**Visit note: stone workshop, slab handling**

The customer makes worktops and cladding. Two men now turn slabs with slings. They want a vacuum lifter that hangs on their crane, picks a slab up flat and turns it upright under power, worked by one man. We expect to sell 150 a year.

**Stone**
- Polished or fine-sawn slabs, mostly 30 mm thick, up to 3.2 x 1.4 m.
- Up to 450 kg carried flat, up to 220 kg turned upright.
- Also strips down to 1.4 m x 350 mm, and tops with a sink cut-out near one end.

**Crane and room**
- It hangs from a one-tonne hook.
- At most 900 mm from the hook's seat to the stone.
- At most 130 kg without the slab.
- No longer than the longest slab, 3.2 m, in any setting.

**Supply**
- Shop air only: 5 bar, 180 L/min, through a quick coupling. No mains lead.
- If the warning devices need a battery, one charge must last two eight-hour shifts.

**Use**
- Flat to upright (90°) within 10 s. It must stop when the control is let go, and also if an air line is cut.
- The operator's hands stay at least 400 mm outside the edge of a 1.4 m slab. For parking, whatever he holds must shorten by 300 mm.
- Slabs are placed by eye, so they are never quite centred.

**Safety, to EN 13155**
- Grip for twice the load at the lowest permitted vacuum.
- The load is held for five minutes after the air fails.
- An audible warning of weak vacuum, and a release that takes two separate actions.

**Surroundings**
- Indoors and free of frost, with water and stone slurry everywhere. Water will be sucked in with the air.

---

**What the stone asks for**

I rate the lifter at 500 kg flat and 250 kg upright, a little over the customer's slabs. Flat, the grip must carry 4.9 kN. Upright, only friction holds the stone. With a dry coefficient of 0.5, 2.45 kN of weight again needs 4.9 kN of suction, so both cases size the pads alike.

The strips settle the layout. An H-frame with two rows of pads spreads a large slab well, but two rows of 310 mm seals are 620 mm wide, and the strip has 350. Two big pads in line would fit, but a sink cut-out under one leaves the slab hanging by one end. So I put four pads in one row on a single beam. Each seal is 310 x 510 mm. Every pad slides along the beam and swivels by 90°. With the inner pair turned and drawn in to 360 mm from the middle, they cover 1230 x 310 mm, which suits the smallest strip. Each outer pad has a ball valve, for when it overhangs the stone or lies on a cut-out. The inner pair has none, so these valves can never shut off the whole grip.

Inside its seal a pad has 470 x 270 mm. Four of them at -60 kPa pull 30 kN, 6.2 times either rating on dry stone. The inner pair alone gives 3.1 times. Upright on wet stone, with a coefficient of 0.2, these fall to 2.5 and 1.2 times. So with one or both outer pads shut off, I rate the lifter at only 150 kg upright.

**A beam that bends more than the slab**

The beam turns in two collars, 222 mm each side of the middle, with pads at 520 and 1200 mm. With equal shares of 1226 N, the moment at the collar is 1226 x (0.298 + 0.978) = 1.56 kN m. A 50 mm square S355 tube with an 8 mm wall then sees about 107 MPa, and about 118 with its own and the pads' weight: a third of yield. A 5 mm wall would reach about 159 MPa, a factor of 2.2, so I keep 8.

The beam's ends droop more than the stone does, which would leave nearly all the load on the inner pads. I therefore let the inner pads hang 3.5 mm lower, on sleeves 25.5 mm long against 22 on the outer ones, so the outer pads take up first. I estimate 1630 N on each inner and 460 N on each outer pad with a 425 kg slab. Every carrier is sized for 2650 N, as if one pair did all the work.

**Turning it**

The slab's middle lies 101 mm below the beam's axis. Upright, 250 kg asks for 248 N m, and the pads for about 20 more. Air cylinders suit the supply. One cylinder of 100 mm bore pulls 3.7 kN on a lever of 77 mm with the slab flat, 283 N m. A 450 kg slab picked up 80 mm off centre turns the beam with 4.4 kN x 80 mm, about 350 N m, so one cylinder could not hold it level. Two can, and they stand on either side of the hook.

Each drives a crank of 144 mm radius that starts 30° forward of upright. A symmetrical start at 45° would need about 203 mm of stroke, and the standard cylinder has 200. The 30° also puts the longer lever, 116 mm, at the upright end, where a centred slab pulls hardest. Less 7% for friction, the pair raises with at least 560 N m.

A pilot check valve with a throttle sits in each of the four cylinder ports. When the sprung lever centres or the feeding tube is cut, the pilots lose pressure and the air is trapped.

**Making vacuum from shop air**

Without mains, an ejector replaces the pump. Filling both cylinders takes 3.14 L x 6 bar absolute = 19 L of free air in 8.2 s, or about 138 L/min. A jet with a 1.6 mm throat would take 134 L/min and leave them only 46, for a tilt of about 25 s. So the throat is 1.1 mm, with the nozzle's mouth and the diffuser's bores smaller in the same ratio, and takes 134 x (1.1 / 1.6)² = 63 L/min. Together, jet and cylinders still exceed the supply a little. So the ejector empties a tank, and a solenoid valve shuts the jet at -75 kPa. That valve is open without current, so a flat battery leaves the jet running.

The tank is a 120 mm square tube, 236 mm long, holding 3.1 L; it fills the back of the control box. Slurry is caught in a filter with a water trap before it reaches the valve or the tank. A gauge and two switches watch the pads themselves, and another switch watches the tank. Weak vacuum sounds a buzzer.

The slide valve that joins pads to tank has a sprung catch. The operator presses the catch, then slides the sleeve: two actions.

**Keeping the man away from the edge**

A fixed handle long enough for a 1.4 m slab would be in the way when parked. Mine slides 356 mm on two stainless tubes, 28 x 2 mm, and locks in three places. With 250 N on the crossbar each tube bends with 125 N x 0.44 m = 55 N m, about 55 MPa. The arms are a three-cell aluminium extrusion, 65 x 40 mm: the tube runs in the middle cell, the air and vacuum lines in the outer two. No stock tube has those cells, and 300 arms a year use about 235 m of profile.

**Making and assembling 150 a year**

At this number I want no press tools. Steel plates are laser-cut, tubes are sawn and drilled, and the hanger is welded from them. Both collars are bored in line after welding, since weld distortion would make the beam bind. The control box is folded 304 sheet, its lid lapping over the sides and pressing on a sponge gasket. Pins and ejector jets are turned. Only the rubber mats get a mould, for 600 a year. Cylinders, valves, gauges, switches, fittings and the battery are bought.

The hanger is welded first: legs to head plate, then lugs and ribs, which would block the torch. The acetal bushes go in, and the cylinders are pinned to hanger and cranks. The beam is threaded through bushes and cranks and bolted. The carriers slide on from the ends, followed by stop screws and end plugs. The slide valve is built and leak-tested with its hoses before the arms slide over them. The handle, the box with its lines, the lid and the battery follow.

**Check against the brief**

- Capacity: met by calculation, at 500 kg flat and, on all four pads, 250 upright; a proof load is still due.
- Smallest strip: met in size, 1230 x 310 mm covered, but its width leaves only 20 mm a side for placing by eye, so the inner pads need an edge guide. Cut-out near one end: met flat, by the outer valves. Upright: missed above 150 kg, unless the test on wet stone shows a friction of at least 0.29 (2 x 2.16 kN / 15.2 kN for 220 kg). If it shows less, a support under the slab's lower edge must be added.
- One-tonne hook: met, 500 + 130 = 630 kg at most. Hook seat to stone: met, 801 mm.
- Mass: to be weighed with all changes made. I aimed at 109 kg; without them I now estimate about 117. The second tank, the whistle, the added hoses, the edge guide and any edge support must stay within the 13 kg left.
- Length: met, 2976 mm with the outer pads locked at 45° at their last holes, 2910 at 90° and 2710 unturned.
- Air supply: not shown yet. While the jet runs, 180 - 63 = 117 L/min is left, and the cylinders' 19 L take 9.7 of the 10 s, without the tubes and the cylinders' end spaces, to be timed with the jet running. If it takes too long, the throat must shrink to 1.0 mm (52 L/min, 8.9 s). The price of the small throat is that it empties the tank more slowly.
- Battery: 2.0 Ah / 0.11 A = 18 h, to be tested.
- Tilt: 90° at 11°/s is 8.2 s, to be tested. Stopping on release or with the feeding line cut: provided, to be tested. With the venting line cut: missed, as the tilt goes on at its throttled speed until the lever is let go. I know no cheap way to sense that cut: is stopping on release enough for the buyer?
- Hands: met at the grips with the handle fully out, 526 mm from a centred slab's edge, 446 if it lies 80 mm off. Missed at the tilt lever and the release catch, which lie only about 90 and 20 mm outside a centred slab's edge. Both valves must move to the crossbar, with hoses that follow it. Shortening: met, 356 mm.
- Twice the load at -60 kPa: met flat, 3.1 times on the inner pair alone. With the slab 80 mm off centre both ways that falls to about 2.2 times at 450 kg and 2.0 at 500, so the proof load must hang off centre too. Upright, that pair needs a friction of 0.32 for a factor of two, to be tested on wet stone. Wet surfaces usually give 0.2 to 0.3, so upright the pair is rated at 150 kg (15.2 kN x 0.2 / 2 = 1.5 kN). Three pads get the same rating, as the one alone on its side of the hook carries half the slab. A plate under the gauges gives these ratings.
- Five minutes without air: to be tested. With four pads the leak must stay under about 0.36 L/min, with the inner pair alone under about 0.2. Upright on wet stone, still for twice the load, the limits are only about 0.13 and, with 150 kg on the pair, 0.05. Rough or porous stone will not manage it, and the box has no room for a larger tank. The hanger must carry a second one, sized by leak tests on the customer's most porous slab held upright, dry and wet.
- Warning: provided while the alarm is switched on and its battery charged, at 95 dB, to be measured against the noise of the saws; otherwise it is silent, so only the green lamp means lift. It needs an air whistle as well, with its own reservoir, opened by weak vacuum while the sleeve is set to grip. Two-action release: met.
- Water and slurry: trap, gasket and stainless box are provided; to be tested in use.

Some weak spots stay open. Empty, the lifter hangs about 10° handle-down, and levelling it takes an estimated 95 N at the grips. The balance must be worked out again with the moved valves and the second tank, and the hook's eye shifted to suit. The carriers run on the beam in plain windows with 1 mm of play, so the pads rock a little; trial lifts must show whether the windows need liners. If one piston bottoms before the other, the crank bolts may see about 17 kN each against a proof load of 21, so both rods must be set to equal length.

To the buyer: the model below still lacks the moved valves, the whistle, the second tank, the edge guide, the shifted eye and any edge support. Its release waits for them and for your answer on the cut venting line.

design.py (build123d, millimetres) builds the pieces and their assembly, and ends with product, the parts list, where each made piece names the folder of its shop programs. Its other words: bodies: what moves as one, the first standing still; joins: how the copies of a body hold; joints: a tree, each at 0 in the pose drawn; stops: copies that meet at the end of a range; loops: pins that close a linkage; springs: their two ends; order: each copy with the way it comes from, and how far; show: about six seconds of the product at work; stands: false if it is held, hung or bolted down; mounted: what a wall, door or bench holds; carries: the load of its use; yearly: how many are made in a year; spec: the ratings, loads, sizes and flows of such a product; drives: what moves each axis; tools: tool points with their payload; harnesses: wires and cables with their ends, holds and runs, cut to length. Part 1 of 6:

FILE: design.py
"""Pneumatic vacuum lifter for stone slabs: four pads in one line, 500 kg flat, powered tilt of 90 degrees."""
from math import atan2, cos, degrees, hypot, radians, sin, tan

from build123d import *


# ---------------------------------------------------------------- slab and pads
SLAB_L, SLAB_W, SLAB_T, SLAB_Y = 3500, 1400, 30, -36
PAD_W, PAD_L, PAD_T, PAD_R = 300, 500, 8, 15
SEAL_W, SEAL_L, SEAL_T, SEAL_BAND, SEAL_R = 310, 510, 8, 20, 5
SEAL_FREE = 12  # before the slab squeezes it
FACE_W, FACE_L, FACE_T, FACE_SINK, HEAD_ROOM = 266, 466, 5, 13.5, 18
MAT_T = SEAL_T - FACE_T
GROOVE_W, GROOVE_DEPTH, GROOVE_R = 6, 1.5, 45
PORT_X, PORT_Y, SUCTION_D = 96, -125, 14
GROOVE_RINGS = ((2 * PORT_X, 340), (110, 250))
DOME_SPOTS = [(x, y) for x in (-PORT_X, PORT_X) for y in (-196, 0, 196)]
STUD_SPOTS = [(x, y) for x in (-35, 35) for y in (-82, 82)]
PAD_Z = SLAB_T + SEAL_T
PAD_TOP = PAD_Z + PAD_T

# ---------------------------------------------------------------- carriers
CARRIER_T, BASE_T = 6, 10
BASE_W, BASE_L, BASE_R = 100, 200, 15
SPRING_GAP, PAD_SPRING_D, PAD_SPRING_WIRE, PAD_SPRING_COILS, PAD_SPRING_FREE = 12, 17.5, 1.4, 2.5, 22
SLEEVE_D, SLEEVE_BORE, SLEEVE_HOLE, SLEEVE_L, FLOAT = 13, 8.4, 13.8, SPRING_GAP + BASE_T, 3
INNER_DROP = 3.5  # the inner pads hang lower by this, so that the outer ones still carry when the beam sags
PAD_WASHER_D, PAD_WASHER_T = 24, 2  # ISO 7093, M8
SWIVEL_D, SWIVEL_HEAD_D, SWIVEL_FLATS, SWIVEL_PLAIN, SWIVEL_THREAD, SWIVEL = 22, 36, 30, 3, 20, 90
SWIVEL_NUT_H, KEEPER_D, KEEPER_L, STOP_PIN_D, STOP_PIN_L, TRACK_W = 8, 3, 24, 8, 16, 8.6
KEEPER_Z = CARRIER_T + SWIVEL_NUT_H + KEEPER_D / 2 + 1  # clears the nut on a foot that is 0.5 over size, and coated
DISC_D, DISC_T = 78, 1
SWIVEL_SHIM_D, SWIVEL_SHIM_T = 32, 1  # DIN 988; 0.2 to 1.8 is chosen to suit a base plate of 10.8 to 9.2
SWIVEL_UNDER = -DISC_T - BASE_T - SWIVEL_SHIM_T - 0.5  # three coats, and 0.25 of end play
INDEX_R, STOP_R, TAB_R, FOOT_W = 60, 24, 14, 82
CAGE_W, CAGE_WALL, CAGE_R, CAGE_H, CAP_W = 70, 5, 8, 77, 66
WINDOW, WINDOW_R, SIDE_WINDOW_W, SIDE_WINDOW_H, SILL = 51, 6, 40, 62, 4
BASE_Z = PAD_TOP + SPRING_GAP
FOOT_Z = BASE_Z + BASE_T + DISC_T
CAGE_Z = FOOT_Z + CARRIER_T
CAP_Z = CAGE_Z + CAGE_H
CAP_TOP = CAP_Z + CARRIER_T
PLUNGER_FLATS, PLUNGER_H, INDEX_HOLE, BEAM_HOLE = 22, 16, 10.5, 12
PLUNGER_M, PLUNGER_LIFT, PLUNGER_SEAT, PLUNGER_PLAY = 18, 7, 14, 0.2
INDEX_NOSE_D, INDEX_GUIDE_D, INDEX_STOP_D, INDEX_STEM_D, INDEX_THREAD = 10, 12, 9.3, 8, 10
INDEX_SPRING_D, INDEX_SPRING_WIRE, INDEX_SPRING_COILS, INDEX_SPRING_FREE = 11.5, 0.9, 3.5, 20
KNOB_D, KNOB_H, KNOB_NECK_D, KNOB_NECK_H = 40, 12, 24, 10
LONG_PLUNGER, SHORT_PLUNGER = (15, 22.5), (6, 12.5)  # thread and pin under the hexagon

# ---------------------------------------------------------------- beam and cranks
AXIS_Z = 116
BEAM_W, BEAM_L, BEAM_R = 50, 2520, 10
BEAM_WALL, PLUG_TIGHT, PLUG_L = 8, 0.24, 7
INNER_X, HOLE_PITCH, HOLES = 520, 170, 5
HOLE_FIRST = 360  # here a swivelling pad's nuts and washers pass the collar's end by 4
INDEX_XS = [HOLE_FIRST] + [INNER_X + k * HOLE_PITCH for k in range(HOLES)]
OUTER_X = INDEX_XS[-1]
PAD_XS = (-OUTER_X, -INNER_X, INNER_X, OUTER_X)
END_SCREW_X, STOP_REACH = 1244, CAGE_W / 2 + 6.5
STOP_XS = (INDEX_XS[0] - STOP_REACH, INDEX_XS[2] + STOP_REACH, END_SCREW_X)  # screw heads on the beam's back end the carriers' travel
COLLAR_X, COLLAR_L, COLLAR_D, COLLAR_BORE, COLLAR_FLAT = 190, 65, 90, 76, 43
COLLAR_XS = [side * (COLLAR_X + COLLAR_L / 2) for side in (-1, 1)]
PIVOT_PLAY, END_FLOAT, THRUST_D, THRUST_W, KEY_HOLE = 0.5, 0.4, 86, 16, 10.5
THRUST_X = COLLAR_X - END_FLOAT - THRUST_W / 2
GREASE_GROOVE_D, GREASE_GROOVE_W, NIPPLE_THREAD = 73, 6, 5.5
SQUARE, SQUARE_R = 50.8, 9  # what the beam passes through: it is rolled to 0.5, and coated
CRANK_R, CRANK_ANGLE, CRANK_T, EYE_R = 144, 30, 18, 22
HUB_W, HUB_R, CHEEK_T, CRANK_BUSH_D, CRANK_BUSH_L = 80, 15, 15, 26, 20  # the bush's ends keep the fork off the coat
CRANK_BOLT_ZS = (-9, 9)  # two M8 across the beam's flat hold the hub against torque either way
CRANK_Y, CRANK_Z = -CRANK_R * sin(radians(CRANK_ANGLE)), CRANK_R * cos(radians(CRANK_ANGLE))
TILT = 90

# ---------------------------------------------------------------- hanger
LEG_W, LEG_T, LEG_LEAN, LEG_FOOT_X, LEG_TOP_Z, SHOULDER, SHOULDER_R = 40, 25, 8, 228, 756, 30, 25
LEG_EDGE_R, LEG_FOOT_Z = 4, AXIS_Z + COLLAR_FLAT
LEG_L = (LEG_TOP_Z - LEG_FOOT_Z) / cos(radians(LEG_LEAN))
HEAD_T, HEAD_Y, HEAD_BEND_Z, HEAD_BEND, HEAD_BEND_R, HEAD_SKIRT = 12, 11, 768, 22, 45, 52
HEAD_EAVE, HEAD_SLOPE, HEAD_CROWN_R = 2, 39, 65
HOOK_D, HOOK_Z, HOOK_TAIL_D, HOOK_TAIL_Z = 56, 803, 40, 789
RIB_T, RIB_XS, RIB_L, RIB_H = 8, (-112, 0, 112), 42, 15
LUG_T, LUG_R, LUG_GAP = 10, 23, 33
CROSS_H, CROSS_WALL, CROSS_R, CROSS_Z, VENT_D = 50, 3, 4.5, 208, 5
SOCKET_W, SOCKET_WALL, SOCKET_L, SOCKET_R = 75, 4, 60, 6
ARM_BOLT_YS, DOUBLER_W, DOUBLER_L, DOUBLER_T = (-32, -58), 70, 52, 10
DOUBLER_Z = CROSS_Z - CROSS_H / 2 - DOUBLER_T

# ---------------------------------------------------------------- cylinders: bore 100, stroke 200
CYL_X, PIN_Y, PIN_Z, PIN_D = 67, -54, 720, 20
BORE, STROKE, ROD_D, BARREL_D = 100, 200, 25, 107
CYL_W, CYL_R, CYL_CAP, CYL_EYE, CYL_EYE_W, CYL_FLANGE, TIE_PITCH = 112, 8, 35, 48, 32, 12, 84
BARREL_L = STROKE + 45
BARREL_TOP = -CYL_EYE - CYL_CAP
BARREL_END = BARREL_TOP - BARREL_L
PORT_ZS, PORT_DEPTH = (BARREL_TOP + CYL_CAP / 2, BARREL_END - CYL_CAP / 2), 15  # G1/2 at the back
NOSE_END = BARREL_END - CYL_CAP - 20
ROD_SHOULDER, ROD_THREAD = NOSE_END - 4, 40
CAP_SPIGOT, SPEAR_D, SPEAR_L, CUSHION_D, NEEDLE_X = 7, 32, 18, 42, -20
PISTON_L = BARREL_L - 2 * CAP_SPIGOT - STROKE - 0.2
PISTON_Z = BARREL_TOP - CAP_SPIGOT - PISTON_L / 2
CUP_ROOT_D, CUP_H, CUP_Z, BAND_ROOT_D, BAND_W, ROD_END_D = 88, 5, 7.5, 96, 8, 18
PISTON_ENDS, PISTON_THREAD = [side * (PISTON_L / 2 + SPEAR_L) for side in (1, -1)], (ROD_END_D, 1.5)
ROD_BUSH_D, ROD_BUSH_L, ROD_SEAL_D, WIPER_D, EYE_BUSH_D = 28, 15, 35, 33, 23
WIPER_Z, ROD_SEAL_Z, ROD_BUSH_Z = (NOSE_END + 1 + k * (CUP_H + 2) for k in range(3))
TIE_NUT_D, TIE_NUT_L, TIE_REACH, MOUNT_HEAD_H, MOUNT_SCREW_L = 16, 24, 22, 6, 16
TIE_SPOTS = [(i * TIE_PITCH / 2, k * TIE_PITCH / 2) for i in (-1, 1) for k in (-1, 1)]
FORK_W, FORK_GAP, FORK_L = 40, 20.3, 80  # ISO 8140, M20 x 1.5
PIN_PLAY, PIN_HEAD_D, PIN_HEAD_H = 0.06, 28, 4
SHIM_T = 1.5  # 0.5 to 2.5 is chosen to suit rolled plate, welding, coat and washer
CLIP_D, CLIP_T, CLIP_GROOVE = 19, 1.2, 1.3  # DIN 471
HEAD_GRIP = LUG_GAP + 2 * LUG_T
HOLD_L, HOLD_W, HOLD_H, HOLD_HEX, HOLD_THREAD, HOLD_PORT_DEPTH = 32, 22, 34, 6, 10, 8
HOLD_INLET, HOLD_PILOT, BANJO_D, BANJO_REACH, THROTTLE_X = (20, 0, 14), (-HOLD_L / 2, 0, 27), 12, 18, 9
HOLD_FLOOR, HOLD_SEAT, HOLD_SEAT_D, PILOT_PISTON_D, PILOT_ZS = -6, 10, 5, 10, (18, 31)
PIN_SPAN = hypot(CRANK_Y - PIN_Y, AXIS_Z + CRANK_Z - PIN_Z)
CYL_LEAN = degrees(atan2(CRANK_Y - PIN_Y, PIN_Z - AXIS_Z - CRANK_Z))
BEAM_THREADS = [(CYL_X, z) for z in CRANK_BOLT_ZS] + [(x, 0) for x in STOP_XS]  # in the beam's back, for crank bolts and stop screws

# ---------------------------------------------------------------- handle
ARM_X, ARM_Z, ARM_W, ARM_H, ARM_R, ARM_REAR, ARM_FRONT = 165, 207, 65, 40, 3, -14, -797
CELL_W, CELL_H, DUCT_W, DUCT_H, DUCT_X = 29, 30, 13.5, 35, 23.25
BUSH_T = 10
TONGUE_L, TONGUE_H, TONGUE_THREAD, NUT_PLATE_T = 16, DUCT_H - 0.5, 10, 10
TUBE_D, TUBE_WALL, TUBE_REAR, BAR_Y, BAR_L = 28, 2, -665, -1246, 628
HANDLE_TRAVEL = 356
SLIDER_L, SLIDER_PIN, SPIGOT_D, SPIGOT_L, SLIDE_PLAY = 40, 4, TUBE_D - 2 * TUBE_WALL - 0.4, 30, 0.5
BUTTON_Y = TUBE_REAR + SLIDER_L / 2
BUTTON_D, BUTTON_NOSE, BUTTON_BODY_D, BUTTON_BORE, BUTTON_TRAVEL = 10, 6, 12, 27, 6.5
BUTTON_CUP_D, BUTTON_FLOOR, RECESS_D, RECESS_DEPTH = 8.5, 2, 20, 3.5
BUTTON_YS = [BUTTON_Y + k * HANDLE_TRAVEL / 2 for k in range(3)]
BUTTON_SPRING_D, BUTTON_SPRING_WIRE, BUTTON_SPRING_COILS, BUTTON_SPRING_FREE = 8, 0.7, 9, 34
TRAVEL_STOPS = [(11.5, TUBE_REAR - 2.6), (11.5, TUBE_REAR + SLIDER_L + HANDLE_TRAVEL + 2.6)]
TEE_D, TEE_L = 36, 68
GRIP_D, GRIP_L, GRIP_X, GRIP_STRETCH = 40, 118, 200, 0.8
POCKET_X, POCKET_W, POCKET_D, POCKET_H, POCKET_LEAN = -84, 78, 64, 130, 14
VALVE_Y, VALVE_L, VALVE_HEX, PIPE_D, PIPE_BORE, PIPE_THREAD = -747, 100, 17, 26, 8, 12
PIPE_RELIEF_D, PIPE_RELIEF_W, PIPE_FLATS, PIPE_FLATS_L, VALVE_BORE, PIPE_STEP = 18.2, 4, 24, 10, 12, 55
ELBOW_H, ELBOW_T, ELBOW_FRONT, ELBOW_BACK, ELBOW_BOSS_D, ELBOW_BOSS_L, ELBOW_WALL = 34, 13, -33, 26, 30, 22, 3
ELBOW_X, ELBOW_MOUTH, NOTCH_W = ARM_X - DUCT_X, -ELBOW_T / 2 - ELBOW_BOSS_L, ELBOW_BOSS_D + 1
STUB_D, STUB_L, NOSE_D, NOSE_L, STUB_PLAY, STUB_FLOAT = 22, 12, 18, 10, 0.1, 0.5  # the pipe's plug end
NECK_D, NECK_W, PIPE_RING, GLAND_D, GLAND_W = 20, 6, (14, 2), 14.8, 2.6
TAIL_THREAD, TAIL_L, TAIL_D, TAIL_BORE = 7, 22, 12, 6
PIPE_L = ELBOW_X + ELBOW_MOUTH - STUB_FLOAT - VALVE_L / 2
NECK_Z, GLAND_Z, PIPE_END = PIPE_L + STUB_FLOAT + STUB_L / 2, PIPE_L + STUB_L + NOSE_L / 2, PIPE_L + STUB_L + NOSE_L
SPOOL_D, SPOOL_L, SPOOL_TRAVEL = 44, 52, 14
STEM_TUBE_D, VALVE_PORT_D, VENT_FLUTE_L, SPOOL_RING, SPOOL_RING_ZS = 24, 5, 10, (23.3, 2), (-21, 7, 21)
CATCH_X, CATCH_Z, CATCH_W, CATCH_T, CATCH_PIN_D, CATCH_LUG_W, CATCH_SWING = 26, -41, 6, 8, 3, 14, 16  # behind the slide valve
CATCH_TOOTH_X, CATCH_TOOTH_ZS, CATCH_TAIL_Z, CATCH_SPRING_D, CATCH_SPRING_X, CATCH_SPRING_Z = 17.5, (-24, -20), -72, 5, 16, -46.5
CATCH_UNDER = CATCH_X - CATCH_W / 2
LEVER_AT, LEVER_H, LEVER_SWING = (170, -791, 245), 71, 15
TILT_VALVE_H, TILT_VALVE_YS, TILT_SCREWS = 20, (-805, -698), [(-7, -712), (-7, -764)]
TILT_VALVE_SIDE, TILT_SUPPLY_Y, ROOM_PITCH, TILT_PITCH, TILT_DROOP = ARM_W / 2 - 1, -738, 10, 16, 60
ROOM_YS, TILT_PORT_YS = ([TILT_SUPPLY_Y + k * pitch for k in (1, 0, -1, 2, -2)] for pitch in (ROOM_PITCH, TILT_PITCH))  # up, supply, down, two exhausts
LAND_D, LAND_W, LAND_INSET, LAND_PLAY, WAIST_D, RING_ROOM_D, RING_ROOM_W, CENTRING_YS = 9, 4.5, 0.75, 0.02, 5, 12, 4, (-778, -766)
FINGER_L, FINGER_D, TRUNNION_D, TRUNNION_L = 10, 5, 3, 30
TILT_SPOOL_X, TILT_SPOOL_Z = LEVER_AT[0], LEVER_AT[2] - FINGER_L
DUCT_WALL = (ARM_H - DUCT_H) / 2
LINE_SLOT_L, LINE_SLOT_W, LINE_SLOT_YS = 100, 22, {-1: -305, 1: -248}  # where the vacuum lines leave the arms
AIR_SLOT_L, AIR_SLOT_W, AIR_SLOT_Y, TILT_SLOT_YS = 70, 9.5, -335, (-620, -160)  # in the right arm's underside and outer wall
GUARD_T, GUARD_LIP, AIR_GUARD_LIP = 0.8, 2.5, 1
ARM_TOP, ARM_BOTTOM = ARM_Z + ARM_H / 2, ARM_Z - ARM_H / 2

# ---------------------------------------------------------------- control box
SHEET, SHEET_R = 1.5, 1.5
BOX_W, BOX_H, BOX_REAR, BOX_FRONT, PANEL_ANGLE = 390, 128, -154, -432, 60
BOX_TOP, FLOOR_Z = ARM_TOP + BOX_H, ARM_TOP + SHEET
PANEL_TOP_Y = BOX_FRONT + BOX_H / tan(radians(PANEL_ANGLE))
SIDE_FLANGE, LID_LIP, LID_SKIRT, LID_PLAY, BEND_RELIEF = 22, 14, 22, 0.5, 2
RIM_W, GASKET_W, GASKET_T, GASKET_SQUEEZE = 12, 8, 3, 1
RIM_Z = BOX_TOP - SHEET - GASKET_T + GASKET_SQUEEZE
RIM_Y = BOX_FRONT + (RIM_Z - ARM_TOP) / tan(radians(PANEL_ANGLE))
LID_X, SKIRT_SCREW = BOX_W / 2 + LID_PLAY + SHEET, (-330, RIM_Z - 11)
LID_SCREW_X, LID_SCREW_ZS, CLINCH_HOLE = 182, (252, 330), 6.4
BOX_SCREW_YS = (-190, -342)
# on the panel: x, the way down the slope, the hole
VACUUM_GAUGE, AIR_GAUGE = (115, 67, 63), (13, 65, 40)
BUZZER, LAMP, ROCKER = (-80, 74, 30), (-101, 52, 12), (-127, 92, 20)
METER, METER_W, METER_H = (-129, 61), 28, 16
FASCIA, FASCIA_W, FASCIA_H = (-107, 72), 104, 74
RATING, RATING_W, RATING_H, RATING_T = (0, 127), 200, 24, 0.8
BATTERY_Y, BATTERY_Z, BATTERY_HOLE, PACK_W, PACK_H, PACK_L, SOCKET_RIM = -243, 266, 48, 54, 56, 40, 3
STEM_D, STEM_L, SOCKET_FLOOR, SOCKET_THREAD, SOCKET_RELIEF, SOCKET_THREAD_END = 40, 60, 4, (BATTERY_HOLE, 1.5), (-0.5, -2), -12
SOCKET_BODY_D, SOCKET_RIM_D, WELL_D, SOCKET_BACK = BATTERY_HOLE - 2, BATTERY_HOLE + 10, STEM_D + 0.4, -STEM_L - SOCKET_FLOOR
BLADE_W, BLADE_T, BLADE_Y, BLADE_IN, BLADE_TAIL = 4.8, 0.8, 8, 10, 7
BLADE_X = 6
KEY_D, KEY_X, KEY_Z, KEY_R, KEY_LEAD = 38, -15, -14, 8.5, 1.5  # a flat on the stem lets the pack in one way only, 35 before the blades meet
BLADE_SHOULDER, BLADE_SLOT, BLADE_BARB = (7, 0.8), (5.1, 1), (5.5, 2)  # the barbs bite into the slot's ends
LATCH_W, LATCH_T, LATCH_ROOT, LATCH_BACK, LATCH_BARB, LATCH_CATCH, LATCH_TIP, LATCH_SWING = 14, 1.5, 28, 17, 1.5, -4, -10, 3.5
LATCH_GROOVE_D, LATCH_GROOVE = STEM_D + 2 * LATCH_BARB, (LATCH_CATCH + 0.4, LATCH_TIP - 1)
BUZZER_BACK, LAMP_BACK, ROCKER_BACK, METER_BACK, TAB_PITCH, COIL_LEAD, SWITCH_L, SWITCH_LEAD = 24, 20, 17, 16, 7, (-15, 45), 42, (12, 34)
MOUNT_W, MOUNT_H, LOOM_Y, LOOM_XS, TILT_MOUNT_AT = 19, 4.5, -334, (-92, -32), (146, -262)
SOCKET_MOUNTS = [(-58, 213), (-33, 203)]
OUTLET_Y, OUTLET_Z, COCK_L, COCK_STEM, FERRULE_L = -365, 248, 34, 24, 12
PORT_H = OUTLET_Z - FLOOR_Z
INLET_Y, INLET_Z = -338, 280
INLET_L, COCK_BORE, BALL_D, COCK_THREAD = 46, 8, 13, 8
TANK_W, TANK_WALL, TANK_R, TANK_L, TANK_X, TANK_Y = 120, 3, 6, 236, 12, -218  # 3 litres
BOSS_D, BOSS_L, BOSS_SPIGOT = 22, 12, 18
BULKHEAD_D, BULKHEAD_T, BULKHEAD_L, BULKHEAD_THREAD = 30, 3, 17, (20, 1.5)
BULKHEAD_RELIEF = (BULKHEAD_T, BULKHEAD_T + 2)
TANK_Z = FLOOR_Z + BULKHEAD_T + TANK_W / 2
BOSS_SPOTS = [(x, -TANK_W / 2, 42) for x in (-77, -7)]  # to the ejector, for the switch
BULKHEAD_SPOTS = [(x, y, -TANK_W / 2) for x, y in ((53, 0), (-77, 36))]  # to the slide valve, for the drain
AIR_Y, REGULATOR_X, SOLENOID_X, EJECTOR_X = -300, 105, 40, 15
REGULATOR_L, REGULATOR_H, SOLENOID_L, CHECK_L = 40, 60, 30, 30
BOWL_THREAD, BOWL_NECK, SETTING_SCREW, SETTING_L, ELEMENT_THREAD, ELEMENT_NECK = (31, 1.5), 8, (8, 1), 10, (9, 0.75), 4
REGULATOR_SEAT, POPPET_LIFT, DIAPHRAGM_Z, DIAPHRAGM_D, DIAPHRAGM_T, BONNET_D, BONNET_ZS = 12, 0.8, 33, 27, 2.5, 24, (30, 54)
POPPET_T, CHECK_BORE, CHECK_ROOM_D, CHECK_ROOM_ZS, DRAIN_SEAT, DRAIN_L = 2, 6, 11, (4, 17), 4, 18
ORIFICE_D, ORIFICE_Z, ARMATURE_LIFT, CORE_ZS, WINDING_DS, WINDING_ZS = 3, 27, 1.5, (34, 38, 46), (20, 13), (36, 57)
LOCK_NUT_H, STUD_FREE, TRAIN_SLOT = 4, 2, 3  # the air train's joints are turned upright and locked; slots take up their length
AIR_TEE_L = REGULATOR_X - SOLENOID_X - (REGULATOR_L + SOLENOID_L) / 2
AIR_TEE_X = SOLENOID_X + (SOLENOID_L + AIR_TEE_L) / 2
NIPPLE_L = SOLENOID_X - SOLENOID_L / 2 - EJECTOR_X
FEED_X, SENSE_XS = 30, (-47, 19, 41)  # on the manifold: from the filter; suction switch, grip switch, gauge
FILTER_AT, FILTER_L, FILTER_W, FILTER_H, FILTER_PORT_H, EAR_T = (-60, -238), 56, 50, 32, 12, 4
TRAP_D, TRAP_L, TRAP_FLOOR, TRAP_THREAD, ELEMENT_D, ELEMENT_L, SPIGOT_THREAD = 52, 80, 8, (46, 1.5), 20, 30, (15, 1)
MANIFOLD_X, MANIFOLD_L, MANIFOLD_W, MANIFOLD_H = 28, 130, 30, 35
G18_DEPTH, G14_DEPTH, G38_DEPTH, FLOOR_THREAD = 8.5, 12.5, 12.5, 9
BOARD_AT, BOARD_L, BOARD_W, BOARD_T, BOARD_R, BOARD_EDGE, STANDOFF = (-150, -303), 66, 50, 1.6, 2, 4, 10
BOARD_SPOTS = [(i * (BOARD_L / 2 - BOARD_EDGE), k * (BOARD_W / 2 - BOARD_EDGE)) for i in (-1, 1) for k in (-1, 1)]

# ---------------------------------------------------------------- ejector: three stages, places counted from its inlet face
# The throat passes 63 L/min at 5 bar, which leaves 117 for the tilt. The first stage reaches -85 kPa; the other two add flow until their flaps shut.
EJECTOR_L, EJECTOR_W, EJECTOR_H, JET_PLAY = 126, 30, 40, 0.1
STAGE_FIRST, STAGE_PITCH, CHAMBER_L = 30, 23, 14
STAGES = [STAGE_FIRST + k * STAGE_PITCH for k in range(3)]
STAGE_BORES, STAGE_WAISTS, STAGE_INLETS = (2.1, 3.1, 4.5), (11.5, 9, 9), (4, 2.8, 3.4)
JET_SEATS = (14, 13, 12, 11)  # stepped, so that each O-ring passes the cross holes before its seat untouched
JET_CORD, JET_GLAND, JET_GROOVE_W = 1.5, 1.2, 2
JET_LANDS, JET_GROOVES, JET_RINGS = ([seat - less for seat in JET_SEATS] for less in (JET_PLAY, 2 * JET_GLAND, 2 * JET_CORD))
SEAT_ENDS = [x + CHAMBER_L / 2 - 1 for x in STAGES]
JET_RING_ZS = [STAGE_FIRST + (k - 0.5) * STAGE_PITCH for k in range(4)]
NOZZLE_START, NOZZLE_SEAT, THROAT_Z, NOZZLE_TIP = 10, STAGE_FIRST - CHAMBER_L / 2, 27, 31
NOZZLE_BORE, NOZZLE_BORE_END, THROAT_D, MOUTH_D, MOUTH_L, PILOT_D = 5, 25, 1.1, 1.5, 3, 9
NIPPLE_REACH = NOZZLE_START - 0.2
INTAKE_D, INTAKE_END, FLARE_Z, FLARE_D, DIFFUSER_END = 7, 32.5, 90, 5.8, 103
EXHAUST_X, EXHAUST_D, EXHAUST_REACH, SILENCER_D, SILENCER_L = 114, 9.5, 111, 20, 50
COVER_START, COVER_END, COVER_H, COVER_THREAD, GALLERY_D = 12, 100, 20, 11, 8
COVER_SCREWS = [(x, side * 10.5) for x in (COVER_START + 7, COVER_END - 7) for side in (-1, 1)]
FLAP_T, FLAP_SQUEEZE, FLAP_D, FLAP_NECK, FLAP_SEAT_D, FLAP_ROOM_D, FLAP_ROOM = 1, 0.2, 12, 5, 7, 16, 4
COVER_Z = EJECTOR_H + FLAP_T - FLAP_SQUEEZE

# ---------------------------------------------------------------- the box's floor: M5 holes about each unit's origin
REGULATOR_HOLES, SOLENOID_HOLES, EJECTOR_HOLES = [(-12, -30), (12, -30)], [(-9, 0), (9, 0)], [(24, -9), (88, 9)]
MANIFOLD_HOLES, FILTER_HOLES = [(-30, -9), (54, 9)], [(-14, -34), (14, -34)]
IN_SLOTS = [((REGULATOR_X, AIR_Y), REGULATOR_HOLES), ((SOLENOID_X, AIR_Y), SOLENOID_HOLES)]
IN_HOLES = [((EJECTOR_X, AIR_Y), [(-x, -y) for x, y in EJECTOR_HOLES]), ((MANIFOLD_X, OUTLET_Y), MANIFOLD_HOLES)]
FLOOR_SLOTS, FLOOR_HOLES, FLOOR_NUTS = ([(x + u, y + v) for (x, y), holes in units for u, v in holes] for units in (IN_SLOTS, IN_HOLES, [(FILTER_AT, FILTER_HOLES)]))
FLOOR_OPENINGS = [*[((TANK_X + x, TANK_Y + y), BULKHEAD_THREAD[0] + 2) for x, y, _ in BULKHEAD_SPOTS], ((REGULATOR_X, AIR_Y), 42), ((AIR_TEE_X, AIR_Y), 18),
                  ((EJECTOR_X - EXHAUST_X, AIR_Y), 28), ((MANIFOLD_X + FEED_X, OUTLET_Y), 24)]

# ---------------------------------------------------------------- hoses and threads
HOSE_D, HOSE_BORE, FITTING_H, HOSE_INSERT = 18, 12, 32, 14
TEE_X, TEE_Z, TEE_ARM, TEE_BRANCH = 50, 178, 28, 18
TEE_FOOT_XS, TEE_FOOT_W, TEE_FOOT_T, TEE_SCREWS, TEE_THREAD = (-10, 24), 50, 4, [(17, -18), (17, 18)], 9
M4, M5, M6, M8, M10, M16_FINE, PLUNGER_THREAD = (4, 0.7), (5, 0.8), (6, 1), (8, 1.25), (10, 1.5), (16, 1.5), (PLUNGER_M, 1)
G18, G14, G38, G12 = (9.73, 0.907), (13.16, 1.337), (16.66, 1.337), (20.96, 1.814)  # ISO 228: diameter, pitch
# push-in fittings: thread, its length, across flats, tube, height of the mouth, reach of an elbow
ELBOW_12, ELBOW_10, ELBOW_8 = (G14, 8, 17, 12, 21.5, 26), (G14, 8, 17, 10, 19, 24), (G14, 8, 17, 8, 17, 21)
ELBOW_6, ELBOW_4, GAUGE_ELBOW = (G18, 6, 13, 6, 14, 18), (G18, 6, 13, 4, 13, 16), (G18, -8, 13, 4, 16, 16)
STRAIGHT_12, STRAIGHT_4 = (G14, 8, 19, 12, 22, 0), (G18, 6, 13, 4, 15, 0)
GAUGE_BACK, COCK_BACK, BRANCH_L = 28, 22, 26
TAP_ROOM, EDGE_BREAK, DRILL_POINT, RELIEF_W, RELIEF_DEPTH = 3, 0.5, 0.3, 1.5, 0.75
CLEAR = {3: 3.2, 4: 4.5, 5: 5.5, 6: 6.6, 8: 9, 10: 11, 16: 16.25}
WASHERS = {4: (4.3, 9, 0.8), 8: (8.4, 16, 1.6), 20: (21, 37, 3)}  # ISO 7089: bore, outside, thickness
BONDED_SEALS, BONDED_T = {6: (11, 6.7), 8: (14, 8.7)}, 1  # on the screws that pass through a pad
WASHER_T = {m: sizes[2] for m, sizes in WASHERS.items()}

SIDES = (-1, 1)
UP, DOWN, RIGHT, LEFT, BACK, FRONT = (0, 0, 1), (0, 0, -1), (1, 0, 0), (-1, 0, 0), (0, 1, 0), (0, -1, 0)
STANDING = (Align.CENTER, Align.CENTER, Align.MIN)


# ================================================================ features
def square_to(start, end):
    return Plane(start, z_dir=Vector(end) - Vector(start)), (Vector(end) - Vector(start)).length


def boss(d, start, end, mode=Mode.ADD):
    """A round feature between two points."""
    plane, length = square_to(start, end)
    with Locations(plane):
        Cylinder(d / 2, length, align=STANDING, mode=mode)


def bore(d, start, end):
    boss(d, start, end, Mode.SUBTRACT)


def core(size):
    """The tap drill of a thread."""
    return round(size[0] - size[1], 1)


def blind_thread(size, start, way, depth):
    bore(size[0], start, Vector(start) + Vector(way) * depth)
    bore(core(size), start, Vector(start) + Vector(way) * (depth + TAP_ROOM))


def block(low, high, mode=Mode.ADD):
    with Locations(low):
        Box(*(Vector(high) - Vector(low)), align=Align.MIN, mode=mode)


def hexagon(flats, z0, z1, mode=Mode.ADD):
    with BuildSketch(Plane.XY.offset(z0)) as outline:
        RegularPolygon(flats / 2, 6, major_radius=False)
    extrude(outline.sketch, z1 - z0, mode=mode)


def turn(*profile, mode=Mode.ADD):
    """Revolves a profile of (radius, z) about z."""
    with BuildSketch(Plane.XZ) as section:
        Polygon(*profile, align=None)
    revolve(section.sketch, Axis.Z, mode=mode)


def groove(inside, outside, z0, z1):
    turn((inside / 2, z0), (outside / 2, z0), (outside / 2, z1), (inside / 2, z1), mode=Mode.SUBTRACT)


def drilled(d, start, end):
    """A blind hole with the drill's point beyond its end."""
    plane, length = square_to(start, end)
    bore(d, start, end)
    with Locations(plane.offset(length)):
        Cone(d / 2, 0, DRILL_POINT * d, align=STANDING, mode=Mode.SUBTRACT)


def ring(outside, inside, length):
    with BuildPart() as part:
        with BuildSketch():
            Circle(outside / 2)
            Circle(inside / 2, mode=Mode.SUBTRACT)
        extrude(amount=length)
    return part.part


def coil(outside, wire, z0, z1):
    with BuildPart() as part:
        turn((outside / 2 - wire, z0), (outside / 2, z0), (outside / 2, z1), (outside / 2 - wire, z1))
    return part.part


def folded(plane, outside, t=SHEET, r=SHEET_R):
    """The section of a bent sheet whose outer face runs anticlockwise through these points."""
    points = [Vector(p) for p in outside]
    normals = [(b - a).normalized().rotate(Axis.Z, 90) for a, b in zip(points, points[1:])]
    inside = [p + (m + n) * t / (1 + m.dot(n)) for p, m, n in zip(points, normals[:1] + normals, normals + normals[-1:])]
    with BuildSketch(plane) as section:
        Polygon(*points, *inside[::-1], align=None)
        for corners, radius in ((points, r + t), (inside, r)):
            fillet([section.vertices().sort_by_distance(corner)[0] for corner in corners[1:-1]], radius)
    return section.sketch


def hollow_section(plane, w, h, wall, r):
    with BuildSketch(plane) as section:
        RectangleRounded(w, h, r)
        RectangleRounded(w - 2 * wall, h - 2 * wall, r - wall, mode=Mode.SUBTRACT)
    return section.sketch


def leg_x(z, edge=0):
    """The right leg's middle (0), inner (-1) or outer (1) edge at a height."""
    return LEG_FOOT_X - (z - LEG_FOOT_Z) * tan(radians(LEG_LEAN)) + edge * LEG_W / 2 / cos(radians(LEG_LEAN))


def skirt(down, out=0):
    """(y, z) on the leaning skirt of the head plate: down from its bend, and out from its front face."""
    a = radians(HEAD_BEND)
    return (HEAD_Y - HEAD_BEND_R + (HEAD_BEND_R - out) * cos(a) - down * sin(a), HEAD_BEND_Z - (HEAD_BEND_R - out) * sin(a) - down * cos(a))


def slope(down, out=0):
    """(y, z) on the box's panel: down from its top edge, and out from its face."""
    a = radians(PANEL_ANGLE)
    return (PANEL_TOP_Y - down * cos(a) - out * sin(a), BOX_TOP - down * sin(a) + out * cos(a))


def on_panel(device, out=0):
    return Location((device[0], *slope(device[1], out)), (PANEL_ANGLE, 0, 0))


# ================================================================ hanger
def make_leg():
    """Along z, mitred at both ends and rounded at the shoulder; the origin is the middle of its foot."""
    foot, top = (LEG_W / 2 * tan(radians(a)) for a in (LEG_LEAN, SHOULDER + LEG_LEAN))
    with BuildPart() as part:
        with BuildSketch(Plane.XZ) as outline:
            Polygon((-LEG_W / 2, foot), (LEG_W / 2, -foot), (LEG_W / 2, LEG_L - top), (-LEG_W / 2, LEG_L + top), align=None)
            fillet(outline.vertices().sort_by(Axis.Y)[-2], SHOULDER_R)
        extrude(amount=LEG_T / 2, both=True)
        fillet([edge for face in part.faces().filter_by(Plane.XZ) for edge in face.edges().sort_by(Axis.Z)[1:]], LEG_EDGE_R)
    return part.part


def make_head_plate():
    half, eave = leg_x(HEAD_BEND_Z, -1), HEAD_BEND_Z + HEAD_EAVE
    edge = [(leg_x(skirt(down)[1], -1), -down) for down in (HEAD_SKIRT, HEAD_T / 2)] + [(half, 0)]
    with BuildPart() as part:
        with BuildSketch(Plane.XZ.offset(-HEAD_Y)) as crown:
            Polygon((-half, HEAD_BEND_Z), (half, HEAD_BEND_Z), (half, eave), (0, eave + half * tan(radians(HEAD_SLOPE))), (-half, eave), align=None)
            fillet(crown.vertices().sort_by(Axis.Y)[-1], HEAD_CROWN_R)
            drop = (HOOK_D - HOOK_TAIL_D) / 2 / (HOOK_Z - HOOK_TAIL_Z)
            flank = [(d / 2 * (1 - drop ** 2) ** 0.5, z - d / 2 * drop) for d, z in ((HOOK_TAIL_D, HOOK_TAIL_Z), (HOOK_D, HOOK_Z))]
            other = [(-x, z) for x, z in flank]
            with BuildLine():  # pear-shaped eye for a one-tonne hook
                Line(*flank)
                ThreePointArc(flank[1], (0, HOOK_Z + HOOK_D / 2), other[1])
                Line(*other[::-1])
                ThreePointArc(other[0], (0, HOOK_TAIL_Z - HOOK_TAIL_D / 2), flank[0])
            make_face(mode=Mode.SUBTRACT)
        extrude(amount=HEAD_T, dir=(0, 1, 0))
        with BuildSketch(Plane((0, HEAD_Y + HEAD_T / 2, HEAD_BEND_Z))):
            Rectangle(2 * half, HEAD_T)
        revolve(axis=Axis((0, HEAD_Y - HEAD_BEND_R, HEAD_BEND_Z), (-1, 0, 0)), revolution_arc=HEAD_BEND)
        with BuildSketch(Location((0, *skirt(0)), (90 - HEAD_BEND, 0, 0))):
            Polygon(*edge, *[(-x, y) for x, y in edge[::-1]], align=None)
        extrude(amount=-HEAD_T)
    return part.part


def make_head_rib():
    with BuildPart() as part:
        with BuildSketch(Plane.YZ):
            with BuildLine():
                Line((0, -RIB_L), (0, 0))
                ThreePointArc((0, 0), (-RIB_H, -RIB_L / 2), (0, -RIB_L))
            make_face()
        extrude(amount=RIB_T / 2, both=True)
    return part.part


def make_lug():
    """The origin is on the cylinder's pin."""
    low, high = (Vector(skirt(down)) - Vector(PIN_Y, PIN_Z) for down in (HEAD_SKIRT - 1, 3))
    with BuildPart() as part:
        with BuildSketch(Plane.YZ):
            with BuildLine():
                Polyline((0, -LUG_R), low, high, (0, LUG_R))
                ThreePointArc((0, LUG_R), (-LUG_R, 0), (0, -LUG_R))
            make_face()
            Circle(PIN_D / 2, mode=Mode.SUBTRACT)
        extrude(amount=LUG_T / 2, both=True)
    return part.part


def make_cross_tube():
    low, high = (leg_x(CROSS_Z + k * CROSS_H, -1) for k in SIDES)
    with BuildPart() as part:
        extrude(hollow_section(Plane.YZ, LEG_T, CROSS_H, CROSS_WALL, CROSS_R), low, both=True)
        with BuildSketch(Plane.XZ):  # mitres
            Polygon((-low, -CROSS_H), (low, -CROSS_H), (high, CROSS_H), (-high, CROSS_H), align=None)
        extrude(amount=LEG_T, both=True, mode=Mode.INTERSECT)
        bore(VENT_D, (0, 0, 0), (0, 0, -CROSS_H))  # vent
    return part.part


def make_arm_socket():
    """The origin is on the cross tube's middle plane."""
    with BuildPart() as part:
        extrude(hollow_section(Plane.XZ.offset(LEG_T / 2), SOCKET_W, CROSS_H, SOCKET_WALL, SOCKET_R), SOCKET_L)
        for y in ARM_BOLT_YS:
            bore(CLEAR[8], (0, y, 0), (0, y, -CROSS_H))
    return part.part


def bolt_plate(width, length, t, hole):
    """A plate on an arm's two bolts."""
    with BuildPart() as part:
        with BuildSketch():
            with Locations((0, sum(ARM_BOLT_YS) / 2)):
                RectangleRounded(width, length, t / 4)
            with Locations([(0, y) for y in ARM_BOLT_YS]):
                Circle(hole / 2, mode=Mode.SUBTRACT)
        extrude(amount=t)
    return part.part


def make_socket_doubler():
    """Leads the pull of the arm's bolts into the socket's side walls"""
    return bolt_plate(DOUBLER_W, DOUBLER_L, DOUBLER_T, CLEAR[8])


def make_collar():
    with BuildPart() as part:
        with BuildSketch(Plane.YZ):
            Circle(COLLAR_D / 2)
            Circle(COLLAR_BORE / 2, mode=Mode.SUBTRACT)
        extrude(amount=COLLAR_L)
        chamfer(part.edges().filter_by(GeomType.CIRCLE), 1)
        block((0, -COLLAR_D / 2, COLLAR_FLAT), (COLLAR_L, COLLAR_D / 2, COLLAR_D), Mode.SUBTRACT)  # the leg's seat
        bore(M6[0], (COLLAR_L / 2, 0, 0), (COLLAR_L / 2, COLLAR_D, 0))  # for the grease nipple
    return part.part


# ================================================================ beam and tilt drive
def make_beam():
    with BuildPart() as part:
        extrude(hollow_section(Plane.YZ, BEAM_W, BEAM_W, BEAM_WALL, BEAM_R), BEAM_L / 2, both=True)
        for side in SIDES:
            for x in INDEX_XS:
                bore(BEAM_HOLE, (side * x, 0, 0), (side * x, 0, BEAM_W))
            for x, z in BEAM_THREADS:  # M8
                bore(8, (side * x, 0, z), (side * x, BEAM_W, z))
            bore(6, (side * THRUST_X, -BEAM_W, 0), (side * THRUST_X, BEAM_W, 0))  # M6
    return part.part


def make_pivot_bush():
    """Turns with the beam; the origin is on its thrust face."""
    with BuildPart() as part:
        boss(THRUST_D, (-THRUST_W, 0, 0), (0, 0, 0))
        boss(COLLAR_BORE - PIVOT_PLAY, (0, 0, 0), (COLLAR_L, 0, 0))
        ends = part.edges().filter_by(GeomType.CIRCLE).sort_by(Axis.X)
        chamfer([ends[0], ends[-1]], 1.5)
        with BuildSketch(Plane.YZ.offset(COLLAR_L / 2)):  # grease groove
            Circle(COLLAR_D / 2)
            Circle(GREASE_GROOVE_D / 2, mode=Mode.SUBTRACT)
        extrude(amount=GREASE_GROOVE_W / 2, both=True, mode=Mode.SUBTRACT)
        with BuildSketch(Plane.YZ):
            RectangleRounded(SQUARE, SQUARE, SQUARE_R)
        extrude(amount=COLLAR_L, both=True, mode=Mode.SUBTRACT)
        bore(KEY_HOLE, (-THRUST_W / 2, -THRUST_D, 0), (-THRUST_W / 2, THRUST_D, 0))  # takes the heads of two screws that seat on the beam
    return part.part


def make_crank():
    """An L, so that the fork clears it with the slab upright"""
    h, front = HUB_W / 2, CRANK_Y - EYE_R
    with BuildPart() as part:
        with BuildSketch(Plane.YZ):
            with BuildLine():
                FilletPolyline((front, CRANK_Z), (front, -h / 4), (front + 0.75 * h, -h), (h, -h), (h, h), (-0.75 * h, h), (CRANK_Y + EYE_R, CRANK_Z), radius=HUB_R)
                ThreePointArc((CRANK_Y + EYE_R, CRANK_Z), (CRANK_Y, CRANK_Z + EYE_R), (front, CRANK_Z))
            make_face()
            RectangleRounded(SQUARE, SQUARE, SQUARE_R, mode=Mode.SUBTRACT)
            with Locations((CRANK_Y, CRANK_Z)):
                Circle(CRANK_BUSH_D / 2, mode=Mode.SUBTRACT)
        extrude(amount=CRANK_T / 2, both=True)
        for z in CRANK_BOLT_ZS:
            bore(CLEAR[8], (0, 0, z), (0, HUB_W, z))
    return part.part


def make_crank_cheek():
    """Widens the crank's seat on the beam"""
    with BuildPart() as part:
        with BuildSketch(Plane.YZ):
            RectangleRounded(HUB_W, HUB_W, HUB_R)
            RectangleRounded(SQUARE, SQUARE, SQUARE_R, mode=Mode.SUBTRACT)
        extrude(amount=CHEEK_T / 2, both=True)
    return part.part


def clevis_pin(grip):
    r, clip = (PIN_D - PIN_PLAY) / 2, -grip - WASHER_T[20] - SHIM_T
    end = clip - CLIP_T - 4
    with BuildPart() as part:
        turn((0, PIN_HEAD_H), (0, end), (r - 1.5, end), (r, end + 1.5), (r, 0), (PIN_HEAD_D / 2, 0), (PIN_HEAD_D / 2, PIN_HEAD_H - 1), (PIN_HEAD_D / 2 - 1, PIN_HEAD_H))
        groove(CLIP_D, PIN_HEAD_D, clip - CLIP_GROOVE, clip)
    return part.part


def make_head_pin():
    return clevis_pin(HEAD_GRIP)


def make_fork_pin():
    return clevis_pin(FORK_W)


def make_crank_bush():
    return ring(CRANK_BUSH_D + 0.04, PIN_D, CRANK_BUSH_L)

def make_beam_plug():
    inside = BEAM_W - 2 * BEAM_WALL
    with BuildPart() as part:
        with BuildSketch():
            RectangleRounded(BEAM_W, BEAM_W, BEAM_R)
        extrude(amount=3)
        chamfer(part.edges().group_by(Axis.Z)[-1], 1.5)
        extrude(hollow_section(Plane.XY, inside - 2, inside - 2, 1.5, BEAM_R - BEAM_WALL), -PLUG_L - 1)
        for depth in range(3, PLUG_L + 1, 2):  # the ribs as they lie folded in the beam; free, they are 2 wider
            extrude(hollow_section(Plane.XY.offset(-depth), inside + PLUG_TIGHT, inside + PLUG_TIGHT, 2, 3), 0.5)
    return part.part


def cylinder_cap(top, height):
    with BuildSketch(Plane.XY.offset(top)) as outline:
        RectangleRounded(CYL_W, CYL_W, CYL_R)
    extrude(outline.sketch, -height)


def cap_inside(z, way):
    """A cap's spigot in the barrel, its cushion chamber, its port, the bypass that the needle throttles, and the seats of the tie rods' nuts."""
    face, port, back = z - way * CAP_SPIGOT, z + way * CYL_CAP / 2, CYL_W / 2
    boss(BORE - 0.1, (0, 0, z), (0, 0, face))
    groove(BORE - 3.2, BORE, (z + face) / 2 - 1.3, (z + face) / 2 + 1.3)
    bore(SPEAR_D + 1, (0, 0, face), (0, 0, port))
    bore(CUSHION_D, (0, 0, z - way * CUP_H), (0, 0, z))
    bore(CUSHION_D, (0, 0, z + way * 3), (0, 0, port + way * 7.5))
    bore(G12[0], (0, back, port), (0, back - PORT_DEPTH, port))
    bore(12, (0, back, port), (0, 0, port))
    bore(8, (NEEDLE_X, back, port), (NEEDLE_X, back - 28, port))
    bore(3, (NEEDLE_X, back, port), (NEEDLE_X, 0, port))
    bore(3, (NEEDLE_X, back - 23, face), (NEEDLE_X, back - 23, port))
    for x, y in TIE_SPOTS:
        bore(M10[0] + 0.5, (x, y, z), (x, y, z + way * CYL_CAP))
        bore(TIE_NUT_D + 0.2, (x, y, z + way * (CYL_CAP - TIE_NUT_L)), (x, y, z + way * CYL_CAP))


def make_eye_mount():
    """The cylinder's pieces share one origin, in this eye; the rod points to -z."""
    top = CYL_FLANGE - CYL_EYE
    with BuildPart() as part:
        cylinder_cap(top, CYL_FLANGE)
        with BuildSketch(Plane.YZ):
            Circle(EYE_R)
            Polygon((-EYE_R, 0), (-EYE_R - 6, top), (EYE_R + 6, top), (EYE_R, 0), align=None)
            Circle(EYE_BUSH_D / 2, mode=Mode.SUBTRACT)
        extrude(amount=CYL_EYE_W / 2, both=True)
        with Locations([(x, y, top) for x, y in TIE_SPOTS]):
            CounterBoreHole(CLEAR[10] / 2, TIE_NUT_D / 2 + 1, MOUNT_HEAD_H)
    return part.part


def make_mount_screw():
    """DIN 7984, M10"""
    with BuildPart() as part:
        Cylinder(TIE_NUT_D / 2, MOUNT_HEAD_H, align=STANDING)
        hexagon(7, MOUNT_HEAD_H / 4, MOUNT_HEAD_H, Mode.SUBTRACT)
        shank(M10[0], MOUNT_SCREW_L)
    return part.part


def make_tie_nut():
    """A sleeve nut, tapped through: the tie rod enters at one end, a mount's screw at the other"""
    with BuildPart() as part:
        Cylinder(TIE_NUT_D / 2, TIE_NUT_L, align=STANDING)
        hexagon(M10[0] + 1, 0, 3, Mode.SUBTRACT)
        Hole(M10[0] / 2)
    return part.part


def make_cylinder_head():
    with BuildPart() as part:
        cylinder_cap(-CYL_EYE, CYL_CAP)
        cap_inside(BARREL_TOP, 1)
    return part.part


def make_cylinder_nose():
    with BuildPart() as part:
        cylinder_cap(BARREL_END, CYL_CAP)
        boss(45, (0, 0, BARREL_END), (0, 0, NOSE_END))
        cap_inside(BARREL_END, -1)
        bore(ROD_D + 1, (0, 0, BARREL_END), (0, 0, NOSE_END))
        bore(ROD_BUSH_D, (0, 0, BARREL_END), (0, 0, ROD_BUSH_Z))
        for d, z in ((ROD_SEAL_D, ROD_SEAL_Z), (WIPER_D, WIPER_Z)):
            bore(d, (0, 0, z), (0, 0, z + CUP_H))
    return part.part


def make_cylinder_barrel():
    with BuildPart() as part:
        turn((BORE / 2, BARREL_END), (BARREL_D / 2, BARREL_END), (BARREL_D / 2, BARREL_TOP), (BORE / 2, BARREL_TOP))
    return part.part


def make_tie_rod():
    with BuildPart() as part:
        boss(M10[0], (0, 0, BARREL_END - TIE_REACH), (0, 0, BARREL_TOP + TIE_REACH))
    return part.part


def make_piston():
    """A spear on each side enters the cushion seal before the stroke ends"""
    with BuildPart() as part:
        Cylinder(SPEAR_D / 2, PISTON_L + 2 * SPEAR_L)
        chamfer(part.edges().filter_by(GeomType.CIRCLE), 2)
        Cylinder(BORE / 2 - 0.3, PISTON_L)
        groove(BAND_ROOT_D, BORE, -BAND_W / 2, BAND_W / 2)
        for side in SIDES:
            groove(CUP_ROOT_D, BORE, side * CUP_Z, side * (CUP_Z + CUP_H))
        Hole(ROD_END_D / 2)
    return part.part


def make_piston_rod():
    top, seat = (PISTON_Z + end for end in PISTON_ENDS)
    with BuildPart() as part:
        boss(ROD_END_D, (0, 0, top), (0, 0, seat))
        boss(ROD_D, (0, 0, seat), (0, 0, ROD_SHOULDER))
        boss(20, (0, 0, ROD_SHOULDER), (0, 0, ROD_SHOULDER - ROD_THREAD))
    return part.part


def make_cushion_needle():
    """The origin is on the cap's back"""
    with BuildPart() as part:
        turn((0, 2), (0, -32), (0.6, -32), (2.4, -19), (4, -19), (4, 2))
        hexagon(3, -1, 2, Mode.SUBTRACT)
    return part.part


def make_rod_fork():
    """The origin is on its pin."""
    with BuildPart() as part:
        block((-FORK_W / 2, -FORK_W / 2, -25), (FORK_W / 2, FORK_W / 2, 52))
        chamfer(part.edges().filter_by(Axis.X).group_by(Axis.Z)[0], 10)
        boss(34, (0, 0, 52), (0, 0, FORK_L))
        block((-FORK_GAP / 2, -FORK_W, -FORK_W), (FORK_GAP / 2, FORK_W, FORK_W), Mode.SUBTRACT)
        bore(20, (0, 0, FORK_W), (0, 0, FORK_L))
        bore(PIN_D, (-FORK_W, 0, 0), (FORK_W, 0, 0))
    return part.part


def make_hold_valve():
    """Screws into a cylinder's port. Air from the inlet passes the throttle and opens the poppet;
    it gets out again only while the pilot has pressure"""
    inlet, pilot, reach = Vector(HOLD_INLET), Vector(HOLD_PILOT), Vector(0, BANJO_REACH)
    with BuildPart() as part:
        boss(G12[0], (0, 0, 0), (0, 0, -HOLD_THREAD))
        hexagon(24, 0, HOLD_HEX)
        block((-HOLD_L / 2, -HOLD_W / 2, HOLD_HEX), (HOLD_L / 2, HOLD_W / 2, HOLD_H))
        boss(BANJO_D, inlet - reach, inlet + reach)
        bore(4, inlet - reach, inlet + reach)
        for d, z0, z1 in ((HOLD_SEAT_D, -HOLD_THREAD, PILOT_ZS[0]), (PILOT_PISTON_D, HOLD_FLOOR, HOLD_SEAT), (PILOT_PISTON_D, *PILOT_ZS)):
            bore(d, (0, 0, z0), (0, 0, z1))
        bore(G18[0], pilot, pilot + (HOLD_PORT_DEPTH, 0, 0))
        for start in (inlet, pilot + (0, 0, 2)):
            bore(3.5, start, (0, 0, start.Z))
        bore(M4[0], (THROTTLE_X, 0, HOLD_H), (THROTTLE_X, 0, inlet.Z - 2))
    return part.part


def make_pilot_piston():
    with BuildPart() as part:
        boss(PILOT_PISTON_D - 0.02, (0, 0, PILOT_ZS[0] + 3), (0, 0, HOLD_PILOT[2]))
        boss(2.5, (0, 0, HOLD_SEAT + 0.5), (0, 0, HOLD_PILOT[2]))
    return part.part


def make_throttle_screw():
    """The origin is on the hold valve's top."""
    tip = HOLD_INLET[2] - HOLD_H
    with BuildPart() as part:
        turn((0, tip - 1), (1, tip - 1), (M4[0] / 2, tip), (M4[0] / 2, 8), (4.5, 8), (4.5, 14), (0, 14))
        block((-5, -0.4, 12.5), (5, 0.4, 14), Mode.SUBTRACT)
    return part.part


# ================================================================ carriers and pads
def make_cage():
    with BuildPart() as part:
        extrude(hollow_section(Plane.XY, CAGE_W, CAGE_W, CAGE_WALL, CAGE_R), CAGE_H)
        with BuildSketch(Plane.YZ):
            with Locations((0, AXIS_Z - CAGE_Z)):
                RectangleRounded(WINDOW, WINDOW, WINDOW_R)
        extrude(amount=CAGE_W, both=True, mode=Mode.SUBTRACT)
        with BuildSketch(Plane.XZ):  # a ring spanner reaches the swivel nut through these
            with Locations((0, SILL + SIDE_WINDOW_H / 2)):
                RectangleRounded(SIDE_WINDOW_W, SIDE_WINDOW_H, WINDOW_R)
        extrude(amount=CAGE_W, both=True, mode=Mode.SUBTRACT)
    return part.part
